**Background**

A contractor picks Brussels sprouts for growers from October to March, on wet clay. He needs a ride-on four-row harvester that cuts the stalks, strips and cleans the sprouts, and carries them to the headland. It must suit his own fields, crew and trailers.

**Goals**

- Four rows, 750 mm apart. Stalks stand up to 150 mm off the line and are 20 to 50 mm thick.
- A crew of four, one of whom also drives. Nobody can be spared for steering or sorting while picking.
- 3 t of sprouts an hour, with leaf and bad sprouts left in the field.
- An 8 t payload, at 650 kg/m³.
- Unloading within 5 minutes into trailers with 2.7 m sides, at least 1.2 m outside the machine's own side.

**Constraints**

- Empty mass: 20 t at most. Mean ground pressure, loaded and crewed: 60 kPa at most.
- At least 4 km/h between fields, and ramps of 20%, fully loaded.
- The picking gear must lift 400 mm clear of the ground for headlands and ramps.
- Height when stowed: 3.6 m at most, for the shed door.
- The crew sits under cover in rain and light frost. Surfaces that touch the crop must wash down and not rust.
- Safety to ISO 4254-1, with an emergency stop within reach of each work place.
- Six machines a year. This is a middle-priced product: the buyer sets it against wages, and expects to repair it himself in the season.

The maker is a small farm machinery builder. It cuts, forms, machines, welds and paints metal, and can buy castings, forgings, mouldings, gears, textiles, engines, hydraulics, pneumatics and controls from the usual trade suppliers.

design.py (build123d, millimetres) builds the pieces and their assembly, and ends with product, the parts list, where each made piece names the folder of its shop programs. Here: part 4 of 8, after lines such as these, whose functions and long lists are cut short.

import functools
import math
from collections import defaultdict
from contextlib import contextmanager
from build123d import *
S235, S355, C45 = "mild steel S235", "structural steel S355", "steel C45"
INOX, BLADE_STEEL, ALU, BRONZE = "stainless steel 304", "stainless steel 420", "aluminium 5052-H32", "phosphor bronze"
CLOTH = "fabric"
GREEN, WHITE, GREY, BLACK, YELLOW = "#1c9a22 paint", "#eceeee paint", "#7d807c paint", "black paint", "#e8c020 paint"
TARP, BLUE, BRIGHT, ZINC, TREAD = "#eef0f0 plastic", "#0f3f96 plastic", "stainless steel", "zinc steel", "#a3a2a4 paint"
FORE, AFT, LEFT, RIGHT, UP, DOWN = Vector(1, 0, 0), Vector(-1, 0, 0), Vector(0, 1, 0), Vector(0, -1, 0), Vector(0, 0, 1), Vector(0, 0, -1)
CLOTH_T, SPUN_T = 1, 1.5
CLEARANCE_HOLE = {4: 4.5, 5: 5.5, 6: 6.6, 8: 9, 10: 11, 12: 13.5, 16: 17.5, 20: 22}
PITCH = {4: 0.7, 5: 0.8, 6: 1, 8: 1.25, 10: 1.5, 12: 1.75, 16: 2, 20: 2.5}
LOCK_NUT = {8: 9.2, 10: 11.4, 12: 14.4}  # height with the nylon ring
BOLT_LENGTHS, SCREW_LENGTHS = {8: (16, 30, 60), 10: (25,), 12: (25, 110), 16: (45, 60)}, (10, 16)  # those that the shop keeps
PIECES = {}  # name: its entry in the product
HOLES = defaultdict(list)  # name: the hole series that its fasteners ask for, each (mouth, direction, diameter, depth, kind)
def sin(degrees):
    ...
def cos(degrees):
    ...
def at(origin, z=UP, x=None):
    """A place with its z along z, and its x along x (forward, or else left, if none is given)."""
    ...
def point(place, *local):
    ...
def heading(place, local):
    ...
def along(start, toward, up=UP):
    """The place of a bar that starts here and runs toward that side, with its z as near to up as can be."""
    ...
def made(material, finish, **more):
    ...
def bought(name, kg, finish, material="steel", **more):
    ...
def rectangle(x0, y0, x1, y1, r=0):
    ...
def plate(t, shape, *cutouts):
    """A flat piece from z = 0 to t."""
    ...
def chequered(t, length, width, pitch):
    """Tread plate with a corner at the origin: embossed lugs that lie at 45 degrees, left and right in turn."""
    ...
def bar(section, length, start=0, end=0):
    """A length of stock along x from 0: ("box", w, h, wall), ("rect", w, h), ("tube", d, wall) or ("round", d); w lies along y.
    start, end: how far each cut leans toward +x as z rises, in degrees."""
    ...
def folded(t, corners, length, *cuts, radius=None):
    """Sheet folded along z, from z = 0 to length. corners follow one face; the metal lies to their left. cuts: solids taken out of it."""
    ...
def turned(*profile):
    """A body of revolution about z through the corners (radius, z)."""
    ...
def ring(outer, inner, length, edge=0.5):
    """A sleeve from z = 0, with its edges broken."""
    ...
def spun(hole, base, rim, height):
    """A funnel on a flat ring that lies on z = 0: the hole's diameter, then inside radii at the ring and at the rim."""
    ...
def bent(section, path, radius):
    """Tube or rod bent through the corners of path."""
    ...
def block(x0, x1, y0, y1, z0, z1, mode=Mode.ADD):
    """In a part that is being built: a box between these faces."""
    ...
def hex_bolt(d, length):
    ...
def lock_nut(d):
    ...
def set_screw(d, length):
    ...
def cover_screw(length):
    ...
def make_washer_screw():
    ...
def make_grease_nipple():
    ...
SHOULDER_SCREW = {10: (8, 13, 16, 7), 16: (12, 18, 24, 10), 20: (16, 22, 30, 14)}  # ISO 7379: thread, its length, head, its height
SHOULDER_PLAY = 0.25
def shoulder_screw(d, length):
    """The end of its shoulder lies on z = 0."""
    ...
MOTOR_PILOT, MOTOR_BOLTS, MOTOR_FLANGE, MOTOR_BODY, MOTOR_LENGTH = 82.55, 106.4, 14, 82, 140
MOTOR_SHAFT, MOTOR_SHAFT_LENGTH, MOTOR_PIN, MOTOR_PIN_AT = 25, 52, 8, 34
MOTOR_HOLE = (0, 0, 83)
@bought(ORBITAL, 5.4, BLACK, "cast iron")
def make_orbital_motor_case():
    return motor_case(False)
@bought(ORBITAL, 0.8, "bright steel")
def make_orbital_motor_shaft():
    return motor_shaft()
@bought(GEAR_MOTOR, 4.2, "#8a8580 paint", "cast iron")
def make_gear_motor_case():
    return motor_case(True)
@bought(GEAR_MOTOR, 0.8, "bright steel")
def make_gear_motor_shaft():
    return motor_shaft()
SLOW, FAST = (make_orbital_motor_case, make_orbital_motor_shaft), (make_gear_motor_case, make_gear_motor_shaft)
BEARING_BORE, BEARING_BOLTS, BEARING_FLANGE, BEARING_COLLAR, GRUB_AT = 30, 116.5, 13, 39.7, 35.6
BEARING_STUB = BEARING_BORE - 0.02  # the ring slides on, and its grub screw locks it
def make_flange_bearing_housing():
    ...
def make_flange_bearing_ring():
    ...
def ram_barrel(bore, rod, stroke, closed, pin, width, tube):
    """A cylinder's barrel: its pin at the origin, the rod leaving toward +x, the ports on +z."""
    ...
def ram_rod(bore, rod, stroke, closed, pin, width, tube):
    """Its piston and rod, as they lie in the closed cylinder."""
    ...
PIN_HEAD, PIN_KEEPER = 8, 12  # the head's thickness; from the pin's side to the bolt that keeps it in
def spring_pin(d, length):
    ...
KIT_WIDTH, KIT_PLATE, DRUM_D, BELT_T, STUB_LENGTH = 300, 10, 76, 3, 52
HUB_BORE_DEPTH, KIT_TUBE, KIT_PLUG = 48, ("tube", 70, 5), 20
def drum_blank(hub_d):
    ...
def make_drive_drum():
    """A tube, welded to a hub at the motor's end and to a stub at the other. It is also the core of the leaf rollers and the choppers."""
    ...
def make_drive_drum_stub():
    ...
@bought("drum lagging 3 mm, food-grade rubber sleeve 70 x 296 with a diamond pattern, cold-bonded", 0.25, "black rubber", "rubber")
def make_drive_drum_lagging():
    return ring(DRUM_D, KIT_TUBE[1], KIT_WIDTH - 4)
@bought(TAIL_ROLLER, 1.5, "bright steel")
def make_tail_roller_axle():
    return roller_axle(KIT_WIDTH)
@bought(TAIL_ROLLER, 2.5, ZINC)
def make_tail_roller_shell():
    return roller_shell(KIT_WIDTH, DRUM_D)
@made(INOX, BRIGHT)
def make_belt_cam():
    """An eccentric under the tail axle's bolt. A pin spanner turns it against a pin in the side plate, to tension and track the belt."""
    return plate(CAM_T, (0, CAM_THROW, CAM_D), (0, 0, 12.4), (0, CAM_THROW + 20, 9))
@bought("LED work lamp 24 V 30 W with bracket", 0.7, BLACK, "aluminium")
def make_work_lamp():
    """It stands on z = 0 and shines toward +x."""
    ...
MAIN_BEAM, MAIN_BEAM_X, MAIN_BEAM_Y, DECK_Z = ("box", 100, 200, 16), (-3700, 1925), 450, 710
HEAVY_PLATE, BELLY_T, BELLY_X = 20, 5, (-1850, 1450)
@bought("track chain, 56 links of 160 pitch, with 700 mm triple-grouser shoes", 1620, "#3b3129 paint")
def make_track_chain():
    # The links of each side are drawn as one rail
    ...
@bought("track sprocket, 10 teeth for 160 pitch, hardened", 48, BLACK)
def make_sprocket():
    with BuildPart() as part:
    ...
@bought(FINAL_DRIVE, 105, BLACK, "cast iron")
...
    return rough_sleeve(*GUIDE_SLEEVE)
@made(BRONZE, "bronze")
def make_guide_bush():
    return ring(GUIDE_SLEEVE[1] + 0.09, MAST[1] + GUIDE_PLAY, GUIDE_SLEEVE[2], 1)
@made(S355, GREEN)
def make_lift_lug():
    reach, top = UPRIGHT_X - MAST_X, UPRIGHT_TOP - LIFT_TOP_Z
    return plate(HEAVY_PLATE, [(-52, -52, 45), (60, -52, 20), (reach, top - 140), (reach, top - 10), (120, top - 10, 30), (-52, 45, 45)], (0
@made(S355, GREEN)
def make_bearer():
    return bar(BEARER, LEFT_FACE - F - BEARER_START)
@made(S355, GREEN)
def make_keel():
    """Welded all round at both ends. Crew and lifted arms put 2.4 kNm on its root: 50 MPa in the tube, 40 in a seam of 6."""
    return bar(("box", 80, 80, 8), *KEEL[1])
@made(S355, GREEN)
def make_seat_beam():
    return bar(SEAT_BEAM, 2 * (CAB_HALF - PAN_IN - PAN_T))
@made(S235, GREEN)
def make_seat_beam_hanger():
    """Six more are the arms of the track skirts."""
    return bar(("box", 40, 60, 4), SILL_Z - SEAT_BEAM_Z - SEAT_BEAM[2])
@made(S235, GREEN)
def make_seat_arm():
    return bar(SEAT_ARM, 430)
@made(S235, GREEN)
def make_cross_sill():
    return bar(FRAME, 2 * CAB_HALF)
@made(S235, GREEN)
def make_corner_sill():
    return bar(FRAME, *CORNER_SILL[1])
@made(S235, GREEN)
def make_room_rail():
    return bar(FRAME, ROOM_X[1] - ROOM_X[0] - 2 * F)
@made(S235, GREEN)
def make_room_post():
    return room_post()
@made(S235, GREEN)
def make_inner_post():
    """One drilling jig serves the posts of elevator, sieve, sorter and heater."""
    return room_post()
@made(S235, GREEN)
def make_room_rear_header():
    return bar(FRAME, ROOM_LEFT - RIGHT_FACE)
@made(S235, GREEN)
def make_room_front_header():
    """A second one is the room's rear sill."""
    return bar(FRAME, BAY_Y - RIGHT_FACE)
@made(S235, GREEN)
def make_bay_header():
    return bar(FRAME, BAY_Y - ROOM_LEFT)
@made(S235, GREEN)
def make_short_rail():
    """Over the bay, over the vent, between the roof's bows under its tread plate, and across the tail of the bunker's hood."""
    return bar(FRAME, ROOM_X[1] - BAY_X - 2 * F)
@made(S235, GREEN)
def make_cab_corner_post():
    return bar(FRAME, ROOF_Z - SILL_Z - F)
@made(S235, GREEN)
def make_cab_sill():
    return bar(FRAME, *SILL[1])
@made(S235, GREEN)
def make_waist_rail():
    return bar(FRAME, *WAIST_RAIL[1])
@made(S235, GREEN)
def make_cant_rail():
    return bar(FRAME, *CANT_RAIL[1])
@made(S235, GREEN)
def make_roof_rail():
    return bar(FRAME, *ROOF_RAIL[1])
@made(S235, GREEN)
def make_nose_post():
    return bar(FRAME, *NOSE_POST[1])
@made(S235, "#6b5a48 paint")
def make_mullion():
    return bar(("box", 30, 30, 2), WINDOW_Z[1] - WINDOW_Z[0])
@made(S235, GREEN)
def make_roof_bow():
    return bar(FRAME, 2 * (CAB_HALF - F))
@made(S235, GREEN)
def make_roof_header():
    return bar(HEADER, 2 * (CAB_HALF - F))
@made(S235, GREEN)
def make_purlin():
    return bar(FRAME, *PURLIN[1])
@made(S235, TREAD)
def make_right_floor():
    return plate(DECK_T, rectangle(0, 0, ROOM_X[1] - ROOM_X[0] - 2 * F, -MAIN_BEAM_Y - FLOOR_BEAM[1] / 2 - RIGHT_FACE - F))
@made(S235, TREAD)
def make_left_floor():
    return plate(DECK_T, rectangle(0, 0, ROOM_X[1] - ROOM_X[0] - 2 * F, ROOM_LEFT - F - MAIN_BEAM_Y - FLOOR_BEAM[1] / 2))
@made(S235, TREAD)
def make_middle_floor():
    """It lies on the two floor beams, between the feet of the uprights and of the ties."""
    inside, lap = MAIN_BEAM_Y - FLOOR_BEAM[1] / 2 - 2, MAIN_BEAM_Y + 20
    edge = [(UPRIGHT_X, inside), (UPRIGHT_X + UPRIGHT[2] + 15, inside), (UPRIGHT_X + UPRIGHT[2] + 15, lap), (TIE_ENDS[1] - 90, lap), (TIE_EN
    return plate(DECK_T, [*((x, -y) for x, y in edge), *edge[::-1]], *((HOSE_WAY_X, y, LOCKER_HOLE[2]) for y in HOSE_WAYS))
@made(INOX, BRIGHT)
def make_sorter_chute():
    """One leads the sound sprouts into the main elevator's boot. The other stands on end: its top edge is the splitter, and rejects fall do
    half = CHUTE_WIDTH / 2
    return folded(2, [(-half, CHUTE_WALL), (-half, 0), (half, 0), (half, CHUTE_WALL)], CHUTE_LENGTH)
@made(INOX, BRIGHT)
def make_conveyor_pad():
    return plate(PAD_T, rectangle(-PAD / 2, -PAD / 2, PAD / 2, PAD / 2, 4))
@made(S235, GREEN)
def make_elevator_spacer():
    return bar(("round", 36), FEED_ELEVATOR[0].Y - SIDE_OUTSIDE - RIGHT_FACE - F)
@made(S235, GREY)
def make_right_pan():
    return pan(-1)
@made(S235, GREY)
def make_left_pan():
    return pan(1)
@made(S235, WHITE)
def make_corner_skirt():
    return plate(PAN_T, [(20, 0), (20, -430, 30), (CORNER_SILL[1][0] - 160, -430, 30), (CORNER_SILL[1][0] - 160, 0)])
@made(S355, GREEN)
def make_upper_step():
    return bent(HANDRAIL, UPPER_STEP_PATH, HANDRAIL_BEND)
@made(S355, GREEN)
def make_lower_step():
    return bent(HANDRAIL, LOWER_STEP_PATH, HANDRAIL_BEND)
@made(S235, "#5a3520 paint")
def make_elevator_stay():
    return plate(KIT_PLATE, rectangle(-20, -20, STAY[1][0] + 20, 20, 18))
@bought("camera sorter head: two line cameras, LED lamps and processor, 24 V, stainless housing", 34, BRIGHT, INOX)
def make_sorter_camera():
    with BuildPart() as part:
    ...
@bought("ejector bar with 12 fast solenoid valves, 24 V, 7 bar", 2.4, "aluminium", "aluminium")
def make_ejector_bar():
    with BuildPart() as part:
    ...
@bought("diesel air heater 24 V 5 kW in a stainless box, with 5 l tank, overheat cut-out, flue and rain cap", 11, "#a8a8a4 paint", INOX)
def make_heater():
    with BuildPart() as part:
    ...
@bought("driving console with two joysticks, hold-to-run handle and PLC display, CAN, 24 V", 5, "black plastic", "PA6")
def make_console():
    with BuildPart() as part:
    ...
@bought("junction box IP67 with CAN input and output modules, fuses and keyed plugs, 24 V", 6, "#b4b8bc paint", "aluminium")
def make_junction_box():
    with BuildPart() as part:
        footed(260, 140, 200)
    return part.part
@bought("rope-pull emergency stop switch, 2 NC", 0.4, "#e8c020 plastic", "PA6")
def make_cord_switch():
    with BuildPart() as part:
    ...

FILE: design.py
@bought("LED batten lamp 24 V 36 W, 1200 long", 1.4, "white plastic", "PC")
def make_cab_lamp():
    with BuildPart() as part:
        block(-20, 20, -640, 640, 0, 3)
        block(-28, 28, -600, 600, 0, 50)
    return part.part


# ======================================================================== Covers
STRIP, VENT_X, VENT_Z, ROOM_TREAD_Y = ("rect", 3, 40), (3536, 3736), (1720, 2000), 100
FAN_AXIS, FAN_Y, FAN_TOP, FAN_BASE_Z, FAN_BASE_T, SCROLL_R, SCROLL_T = (-965, 2615), (-1345, -600), 2965, 2270, 6, 320, 2
THROAT_Y, OUTLET_Y = -1150, RIGHT_FACE + F + 2
PIPE_AT, PIPE, PIPE_Z, DUCT_Z = (3440, 183), ("tube", 196, 2), (2155, 2435), 2570
BEND_LEGS, PIPE_LAP = (193, 170), 20
NOSE_TOP = roof(ROOF_LENGTH)
ROOF_TREAD, ROOM_TREAD = (840, 500, 60), (ROOM_TREAD_Y - RIGHT_FACE, ROOM_X[1] - ROOM_X[0], 90)  # length, width, pitch of the lugs; the room's pattern is coarser than a rolled one


def side_cover(side):
    x0, (low, high) = ROOM_X[1] - (0 if side < 0 else F), WINDOW_Z
    rim = [(x0, SILL_Z), (NOSE_X, SILL_Z), (NOSE_TOP.X, NOSE_TOP.Z), (ROOM_X[1], ROOF_Z), *([(x0, ROOF_Z)] if side > 0 else [])]
    window = [(WINDOW_X[side], low), (nose_x(low, F), low), (nose_x(high, F), high), (WINDOW_X[side], high)]
    vent = rectangle(VENT_X[0] + 8, VENT_Z[0], VENT_X[1] - 8, VENT_Z[1]) if side < 0 else rectangle(3310, 1290, 3550, 1530)
    return plate(CLOTH_T, rim, window, vent)


@made(CLOTH, TARP)
def make_right_cover():
    return side_cover(-1)


@made(CLOTH, TARP)
def make_left_cover():
    return side_cover(1)


def window_pane(side):
    return plate(CLOTH_T, rectangle(0, 0, MULLION_X - WINDOW_X[side], WINDOW_Z[1] - WINDOW_Z[0]))


@made("PET", "smoke clear")
def make_right_window():
    return window_pane(-1)


@made("PET", "smoke clear")
def make_left_window():
    return window_pane(1)


@made("PET", "#c8cacc plastic")
def make_left_vent_pane():
    return plate(CLOTH_T, rectangle(0, 0, 280, 260, 5))


@made("plywood", "#9a6a3c paint")
def make_elevator_guard():
    return plate(6, rectangle(0, 0, 600, 625, 5))


@made(CLOTH, TARP)
def make_roof_cover():
    outlet = rectangle(roof_down(VENT_X[0]) - 6, OUTLET_Y - 1, roof_down(VENT_X[1]) + 6, THROAT_Y + 6)
    return plate(CLOTH_T, rectangle(1.5, RIGHT_FACE - CLOTH_T, ROOF_LENGTH, LEFT_FACE + CLOTH_T), outlet, (roof_down(PIPE_AT[0]), PIPE_AT[1], PIPE[1] + 12))


@made(ALU, TREAD)
def make_roof_tread_plate():
    return chequered(SHEET_T, *ROOF_TREAD)


@made(ALU, WHITE)
def make_rain_flap():
    return folded(2, [(-45, 0), (15, 0), (30, -22), (125, -45)], CAB_HALF)  # two lengths side by side


@made(CLOTH, TARP)
def make_room_top_cover():
    x0, x1 = ROOM_X[0] - CLOTH_T, ROOM_X[1] + CLOTH_T
    rim = [(x0, ROOM_TREAD_Y), (x1, ROOM_TREAD_Y), (x1, BAY_Y + CLOTH_T), (BAY_X - CLOTH_T, BAY_Y + CLOTH_T), (BAY_X - CLOTH_T, ROOM_LEFT - 24),
           (BAY_X - 85, ROOM_LEFT - 24), (BAY_X - 85, ROOM_LEFT + CLOTH_T), (x0, ROOM_LEFT + CLOTH_T)]
    return plate(CLOTH_T, rim)


@made(ALU, TREAD)
def make_room_tread_plate():
    return chequered(SHEET_T, *ROOM_TREAD)

@made(CLOTH, TARP)
def make_room_front_cover():
    return plate(CLOTH_T, rectangle(RIGHT_FACE, ROOF_Z + 1, BAY_Y + CLOTH_T, ROOM_TOP))


@made(CLOTH, TARP)
def make_room_rear_cover():
    gap, top = MAIN_BEAM_Y + 160, UPRIGHT_TOP + 20
    return plate(CLOTH_T, [(RIGHT_FACE, SILL_Z), (-gap, SILL_Z), (-gap, top, 40), (gap, top, 40), (gap, SILL_Z), (ROOM_LEFT, SILL_Z), (ROOM_LEFT, ROOM_TOP), (RIGHT_FACE, ROOM_TOP)])


@made(CLOTH, TARP)
def make_room_left_cover():
    top = ROOM_TOP - F
    pads = [rectangle(p.X - 32, p.Z - 32, p.X + 32, p.Z + 32) for p in ELEVATOR_BOLTS]
    rim = [(ROOM_X[0] - CLOTH_T, SILL_Z + F), (ROOM_X[1], SILL_Z + F), (ROOM_X[1], top), (BAY_X - CLOTH_T, top), (BAY_X - CLOTH_T, ROOM_TOP), (ROOM_X[0] - CLOTH_T, ROOM_TOP)]
    return plate(CLOTH_T, rim, *pads)


@made(CLOTH, TARP)
def make_bay_side_cover():
    return plate(CLOTH_T, rectangle(BAY_X - CLOTH_T, BAY_Z, ROOM_X[1], ROOM_TOP), (3120, 2570, 80))  # the heater blows in here


@made(CLOTH, TARP)
def make_bay_rear_cover():
    return plate(CLOTH_T, rectangle(ROOM_LEFT + CLOTH_T, BAY_Z, BAY_Y, ROOM_TOP))


@made(CLOTH, TARP)
def make_room_side_cover():
    return plate(CLOTH_T, rectangle(DOOR_POST_X, SILL_Z + 45, ROOM_X[1] - 10, ROOM_TOP - 45))


@made("aluminium 6063-T6", "aluminium")
def make_waist_strip():
    """A second one on each side holds the valance to the sill."""
    return bar(STRIP, *WAIST_RAIL[1])


@made("aluminium 6063-T6", "aluminium")
def make_nose_strip():
    """Two more lie end to end over each window, and one edges the sorter room's roof."""
    return bar(STRIP, ROOM_X[1] - ROOM_X[0])


@made(ALU, "aluminium")
def make_room_side_frame():
    x0, z0, x1, z1 = DOOR_POST_X, SILL_Z + 45, ROOM_X[1] - 10, ROOM_TOP - 45
    return plate(2, rectangle(x0, z0, x1, z1, 4), rectangle(x0 + 24, z0 + 24, x1 - 28, z1 - 24, 4))


ROOF_HOOK, ROOF_HOOK_X, ROOF_HOOK_PATH = ("round", 16), 3815, [(0, 0, 0), (0, -55, 0), (0, -55, -140), (0, -115, -140)]


@made(S235, GREEN)
def make_roof_hook():
    return bent(ROOF_HOOK, ROOF_HOOK_PATH, 24)


VALANCE_ROLL, VALANCE_BEND, VALANCE_LAP, VALANCE_LENGTH = (88, 84), 32, 4, NOSE_X - ROOM_X[1]  # the roll's width and height, its bends, from turn to turn
VALANCE_TIES, TIE_CORD = [VALANCE_LENGTH / 2 + 500 * k for k in range(-2, 3)], 5


@made(CLOTH, TARP)
def make_valance():
    """A cloth flap that is let down against the wind."""
    (out, down), lap = VALANCE_ROLL, VALANCE_LAP
    turns = [corner for k in (0, lap) for corner in ((k, k - down), (out - k, k - down), (out - k, -lap - k), (k + lap, -lap - k))]
    return folded(CLOTH_T, [(0, STRIP[2]), *turns[:-1], (out / 2, -2 * lap)], VALANCE_LENGTH, radius=VALANCE_BEND)


@made(INOX, BRIGHT)
def make_vent_flap():
    return folded(2, [(0, 45), (0, 0), (130, -255)], VENT_X[1] - VENT_X[0] - 20)


# ======================================================================== Leaf fan
FAN_FLOOR = FAN_BASE_Z + FAN_BASE_T
IMPELLER_D, IMPELLER_WIDTH, IMPELLER_BLADES, INLET_D, SPINE_T, FAN_BACK_T = 540, 165, 6, 200, 10, 5
FAN_BACK_X = VENT_X[0] + SHEET_T - FAN_BACK_T
PEDESTAL_X, PEDESTAL_LENGTH, PEDESTAL_HALF, PEDESTAL_DROP, FAN_VALVE = VENT_X[1] + SPINE_T, 130, 100, 60, (270, 124, 50)  # the pedestal's top lies that far below the axis
FAN_BEARER_X, FAN_BEARER_Y, FAN_BEARER_T, FAN_BEARER_FOOT = (3748, 3835), (RIGHT_FACE + 3, -825), 6, 50
DUCT_PATH = [(0, 0, 0), (-175, 0, 0), (-175, 400, -10), (PIPE_AT[0] - 3520, 760, DUCT_Z - FAN_AXIS[1]), (PIPE_AT[0] - 3520, 30 - FAN_AXIS[0], DUCT_Z - FAN_AXIS[1])]


def fan_side(t, opening):
    r, (y0, y1) = SCROLL_R + SCROLL_T, (y - FAN_AXIS[0] for y in FAN_Y)
    low, top = FAN_FLOOR - FAN_AXIS[1], FAN_TOP + SCROLL_T - FAN_AXIS[1]
    return plate(t, [(y0 - SCROLL_T, low), (y1 + SCROLL_T, low, r), (y1 + SCROLL_T, top, r), (y0 - SCROLL_T, top, r)], (0, 0, opening))


@made(S235, GREEN)
def make_fan_front():
    return fan_side(SHEET_T, 134)


@made(S235, GREEN)
def make_fan_back():
    return fan_side(FAN_BACK_T, IMPELLER_D + 10)


@made(S235, GREEN)
def make_fan_scroll():
    low = FAN_FLOOR + SCROLL_T
    corners = [(FAN_Y[0], FAN_FLOOR), (FAN_Y[0], FAN_TOP), (FAN_Y[1], FAN_TOP), (FAN_Y[1], low), (THROAT_Y, low)]
    return folded(SCROLL_T, [(y - FAN_AXIS[0], z - FAN_AXIS[1]) for y, z in corners], VENT_X[1] - VENT_X[0] - 2 * SHEET_T, radius=SCROLL_R)


@made(S235, GREEN)
def make_fan_spine():
    return plate(SPINE_T, rectangle(-PEDESTAL_HALF, FAN_FLOOR - FAN_AXIS[1], PEDESTAL_HALF, 305), (0, 0, 40))


@made(S235, GREEN)
def make_fan_pedestal():
    """Two of these meet under the shaft."""
    half, foot = PEDESTAL_HALF - SHEET_T, FAN_FLOOR - FAN_AXIS[1]
    return folded(SHEET_T, [(half, foot), (half, -PEDESTAL_DROP), (0, -PEDESTAL_DROP)], PEDESTAL_LENGTH)


@made(S235, GREEN)
def make_fan_motor_bracket():
    """It shuts the pedestal's front, and its round head carries the motor."""
    half, foot = PEDESTAL_HALF, FAN_FLOOR - FAN_AXIS[1]
    return plate(KIT_PLATE, [(-half, foot), (half, foot), (half, half, half - 2), (-half, half, half - 2)], MOTOR_HOLE)


@made(S355, BLACK)
def make_fan_shaft():
    """z = 0 is the bracket's inner face. Its muff is pinned to the motor; it runs in a flange bearing on the casing and carries the impeller on its nose."""
    hub, _ = drum_blank(SAW_HUB)
    r, journal, nose, muff = SAW_HUB / 2, BEARING_STUB / 2, MOTOR_SHAFT / 2 - 0.02, PEDESTAL_LENGTH - 45
    shoulder, tip = PEDESTAL_LENGTH + SPINE_T + 2, PEDESTAL_LENGTH + MOTOR_SHAFT_LENGTH
    return turned(*hub, (r, muff - 1), (r - 1, muff), (journal, muff), (journal, shoulder - 1), (journal - 1, shoulder), (nose, shoulder), (nose, tip - 1), (nose - 1, tip), (0, tip))


@bought("motor-mounted flow control valve 40 l/min with run-down check valve, sets the fan's suction, 250 bar", 3.6, "#9a968e paint", "aluminium")
def make_fan_valve():
    width, height, depth = FAN_VALVE
    with BuildPart() as part:
        with BuildSketch():
            RectangleRounded(width, height, 50)
        extrude(amount=depth)
        fillet(part.edges().group_by(Axis.Z)[-1], 10)
    return part.part


@made(S235, GREEN)
def make_fan_base():
    """The flange round the outlet, and the foot of the pedestal."""
    rear, front, toe = VENT_X[0] - 15, VENT_X[1] + 50, PEDESTAL_X + PEDESTAL_LENGTH + KIT_PLATE + 15
    right, left = OUTLET_Y - 12, FAN_BEARER_Y[1]
    rim = [(rear, right, 10), (front, right, 10), (front, 2 * FAN_AXIS[0] - left, 10), (toe, 2 * FAN_AXIS[0] - left, 10), (toe, left, 10), (rear, left, 10)]
    return plate(FAN_BASE_T, rim, rectangle(VENT_X[0] + 8, FAN_Y[0] + 4, VENT_X[1] - 8, THROAT_Y - 4, 5))


@made(S235, DARK)
def make_fan_bearer():
    """A level sill on the sloping roof. Its foot is bolted through the cloth to the roof rail and a purlin."""
    heel, toe = (roof(roof_down(x, CLOTH_T), 0, CLOTH_T) for x in (FAN_BEARER_X[0] - FAN_BEARER_T, FAN_BEARER_X[1]))
    tip = toe + ROOF_DOWN * FAN_BEARER_FOOT
    corners = [(FAN_BEARER_X[0], heel.Z), *((x, FAN_BASE_Z - FAN_BEARER_T) for x in FAN_BEARER_X), (toe.X, toe.Z), (tip.X, tip.Z)]
    return folded(FAN_BEARER_T, corners, FAN_BEARER_Y[1] - FAN_BEARER_Y[0])


OUTLET_KNEE = (THROAT_Y, VENT_Z[0] + 170)


@made(INOX, "#3c3c3c paint")
def make_outlet_back():
    return folded(2, [(THROAT_Y, FAN_BASE_Z), OUTLET_KNEE, (OUTLET_Y, VENT_Z[0])], VENT_X[1] - VENT_X[0] - 4)


@made(INOX, BRIGHT)
def make_outlet_cheek():
    return plate(2, [(THROAT_Y + 2, FAN_BASE_Z), (THROAT_Y + 2, OUTLET_KNEE[1] - 2), (OUTLET_Y, VENT_Z[0] - 3), (OUTLET_Y, FAN_BASE_Z)])


@made(INOX, BRIGHT)
def make_outlet_apron():
    return plate(2, rectangle(VENT_X[0] + 2, VENT_Z[1], VENT_X[1] - 2, FAN_BASE_Z))


@made(S355, ZINC)
def make_impeller_disc():
    return plate(DECK_T, (0, 0, IMPELLER_D), (0, 0, SAW_HUB))


@made(S355, ZINC)
def make_impeller_blade():
    return plate(SHEET_T, [(105, 0), (IMPELLER_D / 2 - 2, 0), (IMPELLER_D / 2 - 2, IMPELLER_WIDTH), (150, IMPELLER_WIDTH, 30)])


@made(S355, ZINC)
def make_impeller_ring():
    return plate(SHEET_T, (0, 0, IMPELLER_D), (0, 0, 340))


@made(S235, GREEN)
def make_inlet_cover():
    return plate(SHEET_T, (0, 0, IMPELLER_D + 70), (0, 0, INLET_D - 6))


@made(S235, GREEN)
def make_inlet_spigot():
    return bar(("tube", INLET_D, 2), 50)


@bought("polyurethane suction hose 200 with two band clamps", 2.6, "#a9744f plastic", "TPU")
def make_suction_hose():
    hose, clamp = bent(("tube", INLET_D + 8, 4), DUCT_PATH, 125), Pos(0, 0, 6) * ring(INLET_D + 13, INLET_D + 4, 16)
    with BuildPart() as part:
        add([hose, at(DUCT_PATH[0], AFT) * clamp, at(DUCT_PATH[-1], RIGHT) * clamp])
    return part.part


@bought("duct bend 200, 90 degrees, stainless, with clamp ring", 2.8, BRIGHT, INOX)
def make_duct_bend():
    return bent(("tube", INLET_D, 2), [(0, -BEND_LEGS[0], 0), (0, 0, 0), (0, 0, -BEND_LEGS[1])], 130)


@made(INOX, BRIGHT)
def make_suction_pipe():
    return bar(PIPE, PIPE_Z[1] - PIPE_Z[0])


SUCTION_CONE = (PIPE[1] - 2 * PIPE[2], 106, 146, 90)


@made(INOX, BRIGHT)
def make_suction_cone():
    return spun(*SUCTION_CONE)


BOOT_FOOT, BOOT_CORNER, BOOT_HEM = (40, -230, 450, 290), 20, 12  # down the roof, and across from the pipe


def tent(inset):
    """Four flat gores and four round hips, from a rectangle on the roof to a circle round the duct. The origin is on the pipe's axis, at the top of the pipe."""
    x0, y0, x1, y1 = BOOT_FOOT
    base, r, neck = boot_base(), BOOT_CORNER - inset, INLET_D / 2 + 2.2 - inset
    centres = [(x1 - BOOT_CORNER, y1 - BOOT_CORNER), (x0 + BOOT_CORNER, y1 - BOOT_CORNER), (x0 + BOOT_CORNER, y0 + BOOT_CORNER), (x1 - BOOT_CORNER, y0 + BOOT_CORNER)]
    hips = [[point(base, x + r * cos(90 * k + a), y + r * sin(90 * k + a)) for a in (0, 45, 90)] for k, (x, y) in enumerate(centres)]
    foot = Wire([edge for hip, following in zip(hips, hips[1:] + hips[:1]) for edge in (Edge.make_three_point_arc(*hip), Edge.make_line(hip[2], following[0]))])
    top = Wire([Edge.make_circle(neck, start_angle=90 * k + a, end_angle=90 * k + b) for k in range(4) for a, b in ((15, 75), (75, 105))])
    return Solid.make_loft([foot, top], ruled=True)


def boot_base():
    return at(roof(0, 0, CLOTH_T) - Vector(PIPE_AT[0], 0, PIPE_Z[1]), ROOF_UP, ROOF_DOWN)


@bought("tented roof flashing for a 200 duct, base 430 x 540, white PVC", 1.1, TARP, "PVC")
def make_roof_boot():
    x0, y0, x1, y1 = BOOT_FOOT
    hem = boot_base() * plate(2, rectangle(x0 - BOOT_HEM, y0 - BOOT_HEM, x1 + BOOT_HEM, y1 + BOOT_HEM, BOOT_CORNER + BOOT_HEM))
    outside, inside = tent(0), tent(2)
    with BuildPart() as part:
        add([hem, outside])
        add(inside, mode=Mode.SUBTRACT)
    return part.part


# ======================================================================== Windscreen and door
SCREEN_HINGE, SCREEN_DROOP, SCREEN_RANGE, SCREEN_X, SCREEN_HALF = Vector(5420, CAB_Y, 1775), 14.3, (-24, 66), (25, 1070), 1590
SCREEN_TUBE, SCREEN_HINGES = ("box", 50, 30, 2), (-1400, -500, 500, 1400)
PANE_PITCH, PANE_SIZE, PANE_X, GASKET = 1045, (935, 1000), 535, 22
SCREEN_RAM, SCREEN_RAM_BASE, SCREEN_RAM_TIP = (32, 20, 310, 433, 16, 20, 38), (5100, 1640), (400, -40)
SCREEN_CYLINDER = "hydraulic cylinder 32/20 x 310 with load-holding valve, swivel eyes for 16 mm pins"
SCREEN_EYE_T, SCREEN_RAM_Y = 18, CAB_HALF - F - HEAVY_PLATE - (SHOULDER_PLAY + SCREEN_RAM[5]) / 2
SCREEN_PLACE = Pos(SCREEN_HINGE) * Rot(0, SCREEN_DROOP, 0)
DOOR_X, DOOR_Z, DOOR_OPENS, DOOR_PANEL, DOOR_PANELS = (2210, 2790), (790, 2620), 100, (420, 690), (1250, 2175)
DOOR_AXIS, DOOR_HINGES, HINGE_D, HINGE_HALF = Vector(2196, RIGHT_FACE - 10, 0), (1000, 2400), 20, 50
DOOR_HANDLE_PATH, DOOR_RAIL, DOOR_RAIL_Z = [(0, 0, 0), (0, -55, 0), (-110, -55, 0)], ("box", 20, 40, 3), 1710


def rounded(width, height, r, x=0, y=0):
    return rectangle(x - width / 2, y - height / 2, x + width / 2, y + height / 2, r)


@made(S235, GREEN)
def make_screen_long_tube():
    return bar(SCREEN_TUBE, 2 * SCREEN_HALF)


SCREEN_INSIDE = SCREEN_X[1] - SCREEN_X[0] - 2 * SCREEN_TUBE[1]


@made(S235, GREEN)
def make_screen_side_tube():
    """One lies at each side of each pane."""
    return bar(SCREEN_TUBE, SCREEN_INSIDE)


@made(S235, "#3fd03a paint")
def make_screen_face():
    openings = [rounded(PANE_SIZE[0] - 2 * GASKET, PANE_SIZE[1] - 2 * GASKET, 70, PANE_X, k * PANE_PITCH) for k in (-1, 0, 1)]
    return plate(2, rectangle(SCREEN_X[0], -SCREEN_HALF, SCREEN_X[1], SCREEN_HALF, 8), *openings)


@made("rubber EPDM", "black rubber")
def make_screen_gasket():
    return plate(3, rounded(*PANE_SIZE, 90), rounded(PANE_SIZE[0] - 2 * GASKET, PANE_SIZE[1] - 2 * GASKET, 70))


@bought("toughened safety glass 915 x 980 x 5, tinted", 11.1, "smoke clear", "glass")
def make_screen_pane():
    return plate(5, rounded(PANE_SIZE[0] - 20, PANE_SIZE[1] - 20, 80))


@made(S235, GREEN)
def make_screen_hinge_lug():
    rise = -HEADER[2] - (SCREEN_HINGE - roof(0)).dot(ROOF_UP)
    return plate(HEAVY_PLATE, [(-170, rise), (-90, rise), (18, 14, 12), (18, -18, 12), (-20, -18)])


@made(S235, GREEN)
def make_screen_hinge_eye():
    return plate(SCREEN_EYE_T, [(-19, -19, 13), (SCREEN_X[0], -12), (SCREEN_X[0], 12), (-19, 19, 13)], (0, 0, SCREEN_RAM[4] + LUG_PLAY))


@made(S235, GREEN)
def make_screen_ram_lug():
    return plate(HEAVY_PLATE, [(-55, -SCREEN_RAM_TIP[1] - SCREEN_TUBE[2] / 2), (-18, -18, 14), (18, -18, 14), (55, -SCREEN_RAM_TIP[1] - SCREEN_TUBE[2] / 2)])


@made(S235, GREEN)
def make_screen_ram_bracket():
    return plate(HEAVY_PLATE, [(-90, -75), (-10, -75), (19, -10, 10), (19, 20, 16), (-25, 20, 16)])


@bought(SCREEN_CYLINDER, 1.4, GREEN)
def make_screen_cylinder_barrel():
    return ram_barrel(*SCREEN_RAM)


@bought(SCREEN_CYLINDER, 1.2, "chrome")
def make_screen_cylinder_rod():
    return ram_rod(*SCREEN_RAM)


DOOR_MIDDLE = (DOOR_X[0] + DOOR_X[1]) / 2


@made(S235, GREEN)
def make_door():
    openings = [rounded(*DOOR_PANEL, 60, DOOR_MIDDLE, z) for z in DOOR_PANELS]
    return plate(SHEET_T, rectangle(DOOR_X[0], DOOR_Z[0], DOOR_X[1], DOOR_Z[1], 6), *openings)


@made("rubber EPDM", "black rubber")
def make_door_gasket():
    return plate(3, rounded(DOOR_PANEL[0] + 30, DOOR_PANEL[1] + 30, 75), rounded(DOOR_PANEL[0] - 20, DOOR_PANEL[1] - 20, 50))


@made("ABS", "#e4e4e6 plastic")
def make_door_panel():
    return plate(3, rounded(DOOR_PANEL[0] - 2, DOOR_PANEL[1] - 2, 59))


@made(S235, GREEN)
def make_door_rail():
    return bar(DOOR_RAIL, DOOR_X[1] - DOOR_X[0] - 48)  # backs the handle and the stop


@made(S355, GREEN)
def make_door_hinge_pin():
    r = HINGE_D / 2
    return turned((0, -HINGE_HALF), (r - 3, -HINGE_HALF), (r, 3 - HINGE_HALF), (r, 0), (5.9, 0), (5.9, 29), (5, 30), (0, 30))


@made(S235, GREEN)
def make_door_hinge_socket():
    r = HINGE_D / 2
    return turned((6, 0), (r, 0), (r, HINGE_HALF - 3), (r - 3, HINGE_HALF), (0, HINGE_HALF), (0, 34), (6, 34))


@made(S235, GREEN)
def make_door_stop():
    face = lambda reach: (DOOR_AXIS.Y - RIGHT_FACE + SHEET_T) * -1 * Vector(sin(DOOR_OPENS), cos(DOOR_OPENS)) + reach * Vector(cos(DOOR_OPENS), -sin(DOOR_OPENS))
    return plate(KIT_PLATE, [(-24, 10), (-2, 10), tuple(face(15))[:2], tuple(face(45))[:2], (-24, -40)])


@made(INOX, BRIGHT)
def make_door_handle():
    return bent(("round", 16), DOOR_HANDLE_PATH, 24)


@made(S235, GREEN)
def make_door_hinge_leaf():
    return plate(10, rectangle(0, 5, 60, HINGE_HALF - 5, 3))


DOOR_MAGNET_Z, ROOM_STOP_Z = 1600, 1300


@bought("magnetic door catch 56 x 20 x 16, 150 N, with a two-channel safety switch, 24 V", 0.07, "black plastic", "PA6")
def make_door_magnet():
    with BuildPart() as part:
        block(-28, 28, -20, 0, 0, 4)
        block(-15, 15, -20, 0, 0, 16)
    return part.part


# ======================================================================== Putting it together
PLACES = defaultdict(list)  # name: the place of each copy
BODIES = {"chassis": []}
JOINS, JOINTS, COUPLES, LOOPS, STOPS, DRIVES, SPRINGS, CABLES, WELDMENTS, ORDER = ([] for _ in range(10))
NOW = {"body": "chassis", "steps": ORDER, "weldment": None, "away": None}


class Copy(str):
    """A copy's name, which knows its piece, place and body."""


@contextmanager
def meanwhile(**changes):
    before = dict(NOW)
    NOW.update(changes)
    yield
    NOW.update(before)


def on(body):
    """What is fitted in this block moves with that body."""
    return meanwhile(body=body)


def welding(weldment=None):
    """Each piece fitted in this block is MAG- or TIG-welded to those of the weldment that it touches; stainless to plain steel with 309L wire."""
    if weldment is None:
        WELDMENTS.append(weldment := [])
    return meanwhile(weldment=weldment)


def step(names, way):
    """way: the side that they come from (times the travel, if that isn't 150), a list of moves from their place outward, or a word for what is closed in place."""
    how = {"in_place": way} if isinstance(way, str) else {"path": [tuple(w) for w in way]} if isinstance(way, list) else {"from": tuple(way.normalized()), "travel": round(way.length) if way.length > 2 else 150}
    NOW["steps"].append({"put": names, **how})


@contextmanager
def aside(name, way):
    """What is fitted in this block is built on the bench, and then brought in as one."""
    steps = []
    with meanwhile(steps=steps):
        yield
    NOW["steps"].append({"group": name, "steps": steps})
    step(["@" + name], way)


def fastener_way(straight):
    """A fastener comes along its axis; in a narrow place it is first brought there from the side."""
    return straight if NOW["away"] is None else [straight, NOW["away"]]


def new(make, place, body=None):
    PLACES[make.kind].append((place, make))
    copy = Copy(f"{make.kind}-{len(PLACES[make.kind])}")
    copy.make, copy.place, copy.body = make, place, body or NOW["body"]
    BODIES.setdefault(copy.body, []).append(copy)
    return copy


def fit(make, place, way=None, **joins):
    """Fits one copy; it comes along its own z unless a way is given. joins: kind=the copy or copies that it is joined to."""
    copy = new(make, place)
    step([copy], heading(place, UP) if way is None else way)
    for kind, others in joins.items():
        JOINS.extend([copy, other, kind] for other in (others if isinstance(others, list) else [others]))
    if NOW["weldment"] is not None:
        NOW["weldment"].append(copy)
    return copy


def fit_unit(fixed, moving, place, body, way=None, moved=Location()):
    """Fits a bought unit whose second part belongs to another body."""
    pair = [new(fixed, place), new(moving, place * moved, body)]
    step(pair, heading(place, UP) if way is None else way)
    return pair

def hole(copy, mouth, direction, d, depth, kind="clear"):
    """Adds a hole, given in the machine's frame, to the series of that copy's piece."""
    own, name = copy.place.inverse(), copy.make.kind
    mouth, direction = point(own, mouth), heading(own, direction)
    ends = (mouth, mouth + direction * depth)
    if not any(d == D and abs(depth - L) < 0.01 and min((Vector(m) - e).length for e in ends) < 0.01 and abs(direction.dot(Vector(w))) > 0.99 for m, w, D, L, _ in HOLES[name]):
        HOLES[name].append((tuple(round(v, 4) for v in mouth), tuple(round(v, 6) for v in direction), d, depth, kind))
        if kind in ("tap", "blind tap"):
            PIECES[name].setdefault("threads", []).append({"male": False, "d": d, "pitch": PITCH[d], "from": tuple(mouth), "to": tuple(ends[1])})


def bolt(d, head, inward, through, into=None, depth=None, blind=False, sunk=0):
    """A hexagon bolt whose head bears at head. through: (copy, thickness) of each piece that it passes, None for a gap.
    It ends in a lock nut, or in a thread of that depth in into; like every screw that has no lock nut, it is then set with thread locker."""
    head, inward, grip = Vector(head), Vector(inward).normalized(), 0
    for copy, thickness in through:
        if copy:
            hole(copy, head + inward * grip, inward, CLEARANCE_HOLE[d], thickness)
        grip += thickness
    need = grip + (LOCK_NUT[d] + PITCH[d] if into is None else min(depth, 0.9 * d))
    length = next(n for n in BOLT_LENGTHS[d] if n >= need - 0.01)
    with meanwhile(weldment=None):
        screw = fit(hex_bolt(d, length), at(head, -inward), fastener_way(-inward * (length + sunk + 5)))
        if into is None:
            fit(lock_nut(d), at(head + inward * grip, inward), inward * (length - grip + 3))
        else:
            hole(into, head + inward * grip, inward, d, depth, "blind tap" if blind else "tap")
    return screw


def bolt_in_tube(d, face, inward, tube, section, into, depth, blind=False, between=()):
    """A bolt that bears on the far wall of a square tube, so that it can't crush it; the spanner goes through a hole in the near wall."""
    _, size, _, wall = section
    hole(tube, Vector(face), inward, 2 * d + 4, wall)
    bolt(d, Vector(face) + inward * (size - wall), inward, [(tube, wall), *between], into, depth, blind, size - wall)


def screw_on(head, inward, through, into, wall, washer=False, clear=CLEARANCE_HOLE[5]):
    """An M5 button head screw through these pieces (None for one with a slot) into a thread in the wall of a tube or sheet; on cloth and thin plastic it has a wide washer."""
    head, inward, grip = Vector(head), Vector(inward).normalized(), 0
    for copy, thickness in through:
        if copy:
            hole(copy, head + inward * grip, inward, clear, thickness)
        grip += thickness
    hole(into, head + inward * grip, inward, 5, wall, "tap")
    with meanwhile(weldment=None):
        fit(make_washer_screw if washer else cover_screw(next(n for n in SCREW_LENGTHS if n >= grip + 5)), at(head, -inward), fastener_way(-inward * 20))


def grease(sleeve, spot, inward, wall, bush=None, bush_wall=0):
    """A grease nipple in a bearing's sleeve, with a way through its bush."""
    hole(sleeve, spot, inward, 6, wall + 0.5, "tap")
    if bush:
        hole(bush, spot + inward * (wall - 0.5), inward, 4, bush_wall + 1, "drill")
    fit(make_grease_nipple, at(spot, -inward), -inward * 20)


def cross_pin(hub, centre, way, d, length, hub_d):
    """A spring pin driven through a hub or pin of that diameter."""
    hole(hub, centre + way * (hub_d / 2), -way, d, hub_d, "drill")
    with meanwhile(weldment=None):
        return fit(spring_pin(d, length), at(centre - way * (length / 2), way), fastener_way(way * (length + 10)), press=hub)


def pivot_screw(d, length, seat, inward, into, depth):
    """A shoulder screw that seats on into."""
    hole(into, seat, inward, SHOULDER_SCREW[d][0], depth, "tap")
    return fit(shoulder_screw(d, length), at(seat, -inward), fastener_way(-inward * (length + SHOULDER_SCREW[d][1] + 3)))


def pin_through(make, d, grip, centre, inward, lug, side):
    """A flanged pin through a cylinder's eye and two lugs; a bolt on that side keeps it in the first lug."""
    pin = fit(make, at(centre - inward * (grip / 2), -inward, side), -inward * (grip + 30))
    bolt(8, point(pin.place, d / 2 + PIN_KEEPER, 0, PIN_HEAD), inward, [(pin, PIN_HEAD)], lug, HEAVY_PLATE)


def joint(name, kind, place, axis, span=None, parent=None, **more):
    """A joint that moves the body of the same name."""
    JOINTS.append({"name": name, "type": kind, "on": parent or NOW["body"], "moves": name, "at": tuple(place), "axis": tuple(axis), **({"range": list(span)} if span else {}), **more})
    return name


def drive(name, by, rated, peak, speed, **more):
    # Where two cylinders share a joint, by names one and the figures are those of both; their brake is a load-holding valve
    DRIVES.append({"joint": name, "by": by, "rated": rated, "peak": peak, "speed": speed, **more})


def bolt_flange(seat, inward, unit, flange_t, wall, wall_t):
    """An M10 bolt for a flange that lies on a wall at seat. The wall is tapped, so that the unit is changed from outside."""
    bolt(10, seat - inward * flange_t, inward, [(unit, flange_t)], wall, wall_t)


def motor(name, place, wall, wall_t, parts=SLOW):
    """Bolts a motor to a wall; place is on the wall's outer face, with z toward the load. Its shaft is the body of that name."""
    inward = heading(place, UP)
    case, shaft = fit_unit(*parts, place, joint(name, "hinge", place.position, inward), -inward * (MOTOR_SHAFT_LENGTH + 10))
    for u in (-1, 1):
        bolt_flange(point(place, u * MOTOR_BOLTS / 2, 0), inward, case, MOTOR_FLANGE, wall, wall_t)
    return case, shaft


def pin_to_motor(hub, shaft, hub_d, length=60, side=FORE):
    with on(shaft.body):
        pin = cross_pin(hub, point(shaft.place, 0, 0, MOTOR_PIN_AT), heading(shaft.place, side), MOTOR_PIN, length, hub_d)
    JOINS.append([pin, shaft, "press"])


def bearing_unit(place, wall, wall_t, body):
    """Bolts a bearing unit to a wall; place is on the wall's outer face, with z outward. Gives its inner ring, which turns with that body."""
    outward = heading(place, UP)
    housing, inner = fit_unit(make_flange_bearing_housing, make_flange_bearing_ring, place, body, outward * 55)
    for u in (-1, 1):
        bolt_flange(point(place, u * BEARING_BOLTS / 2, 0), -outward, housing, BEARING_FLANGE, wall, wall_t)
    return inner


def lock_ring(inner):
    side = heading(inner.place, LEFT)
    hole(inner, point(inner.place, 0, BEARING_COLLAR / 2, GRUB_AT), -side, 6, (BEARING_COLLAR - BEARING_BORE) / 2 + 0.5, "tap")
    with on(inner.body):
        fit(set_screw(6, 6), at(point(inner.place, 0, BEARING_STUB / 2 + 6, GRUB_AT), side), side * 10)


def flange_bearing(place, wall, wall_t, shaft):
    lock_ring(bearing_unit(place, wall, wall_t, shaft.body))


def weld_drum(place):
    """A drum of the kit: its tube, its hub and its stub. The motor's pin is driven in through the tube."""
    tube = fit(make_drive_drum, place * along((0, 0, 2), UP, LEFT))
    hole(tube, point(place, KIT_TUBE[1] / 2, 0, MOTOR_PIN_AT - KIT_PLATE), heading(place, AFT), CLEARANCE_HOLE[MOTOR_PIN], KIT_TUBE[1])
    return tube, fit(make_saw_hub, place * Pos(0, 0, 2), heading(place, DOWN)), fit(make_drive_drum_stub, place)


def hang_drum(name, drum, walls, bearing_turn=90, parts=SLOW, hub_d=SAW_HUB, pin_from=FORE, away=None, hub=None):
    """Gives a drum of the kit its bearing and its motor. walls: the motor's plate and the bearing's."""
    flange_bearing(drum.place * Pos(0, 0, KIT_WIDTH + KIT_PLATE) * Rot(0, 0, bearing_turn), walls[1], KIT_PLATE, drum)
    with meanwhile(away=away):
        case, shaft = motor(name, drum.place * Pos(0, 0, -KIT_PLATE), walls[0], KIT_PLATE, parts)
        pin_to_motor(hub or drum, shaft, hub_d, side=pin_from)
    return [case, shaft]


def bolt_axle(axle, length, walls, wall_t):
    for wall, z, way in zip(walls, (-wall_t, length + wall_t), (UP, DOWN)):
        bolt(12, point(axle.place, 0, 0, z), heading(axle.place, way), [(wall, wall_t)], axle, 30, blind=True)


def valve_block(place, wall, wall_t):
    valves = fit(make_valve_block, place, heading(place, UP) * 20)
    for u in (-1, 1):
        head, inward = point(place, 45 * u, 35 * u, VALVE_BLOCK_T), heading(place, DOWN)
        bolt(8, head, inward, [(valves, VALVE_BLOCK_T)], wall, wall_t)


def ram(name, parts, sizes, base, tip, axis, pushes, way):
    """A cylinder between a pin of this body and one of the body that it pushes."""
    stroke, closed = sizes[2:4]
    out, toward = (tip - base).length - closed, (tip - base).normalized()
    barrel = joint(f"{name} barrel", "hinge", base, axis)
    rod = joint(f"{name} rod", "slide", tip, toward, (-out, stroke - out), barrel)
    LOOPS.append({"between": [rod, pushes], "at": tuple(tip), "axis": tuple(axis)})
    with on(barrel):
        return fit_unit(*parts, at(base, toward.cross(axis), toward), rod, way, Pos(out, 0, 0))


def tarpaulin(make, place, way, fixings=(), sewn=(), wall=FRAME[3]):
    """A tarpaulin whose hem is screwed to tubes: each fixing is a tube and distances along it. Its seams with other tarpaulins are sewn and taped."""
    cover, normal = fit(make, place, way, sew=list(sewn)), heading(place, UP)
    for tube, *spots in fixings:
        for centre in (point(tube.place, x, 0) for x in spots):
            height = (centre - place.position).dot(normal)
            screw_on(centre - normal * (height - CLOTH_T * (height < 0)), normal * height, [(cover, CLOTH_T)], tube, wall, washer=True)
    return cover


def placed(place, make):
    return Part(make().wrapped.Moved(place.wrapped))


# These meet only along an edge or at a corner; each is held by its other seams.
GRAZING = [{"Rear knee rail", "Side knee rail"}, {"Cab corner post", "Corner sill"}, {"Cab sill", "Room post"}, {"Cab corner post", "Cab sill"}, {"Nose post", "Roof header"},
           {"Outer handrail", "Rear handrail"}, {"Hood post", "Bunker end"}, {"Hood right bow", "Bunker end"}, {"Left rim", "Bunker end"},
           {"Gusset", "Bunker end"}, {"Spout divider", "Bunker right wall"}]


def seams():
    """A weld between each two pieces of a weldment that touch."""
    for weldment in WELDMENTS:
        shapes = [placed(copy.place, copy.make) for copy in weldment]
        boxes = [shape.bounding_box(optimal=False) for shape in shapes]
        for i, (a, box) in enumerate(zip(shapes, boxes)):
            for k, other in enumerate(boxes[:i]):
                shared = sorted(min(highs) - max(lows) for lows, highs in zip(zip(box.min, other.min), zip(box.max, other.max)))
                if shared[0] > -1 and shared[1] > 1 and {weldment[i].make.kind, weldment[k].make.kind} not in GRAZING and a.distance_to(shapes[k]) < 0.35:
                    yield [weldment[i], weldment[k], "weld"]


SIDES = {"right": -1, "left": 1}

# ------------------------------------------------------------------------ Chassis weldment
def locker_face(s, x):
    """A place at the foot of a locker's leaning side, with y up that side and z outward."""
    return at((x, s * (LOCKER_LOW_Y - 4), DECK_TOP), (0, s * cos(LEAN), -sin(LEAN)), AFT * s)


def locker_hinge(s):
    """A place at the foot of the axis of a locker's door, with z up that axis and x along the door."""
    face = locker_face(s, LOCKER_HINGE_X)
    return at(point(face, 0, 0, HINGE_D / 2), heading(face, LEFT), AFT)


MAIN_Z, LOCKER_MIDDLE = DECK_Z - MAIN_BEAM[2] / 2, (LOCKER_X[0] + LOCKER_X[1]) / 2
track_beams, drive_plates, idler_plates, main_beams, bolsters, pivot_bosses = {}, {}, {}, {}, {}, {}
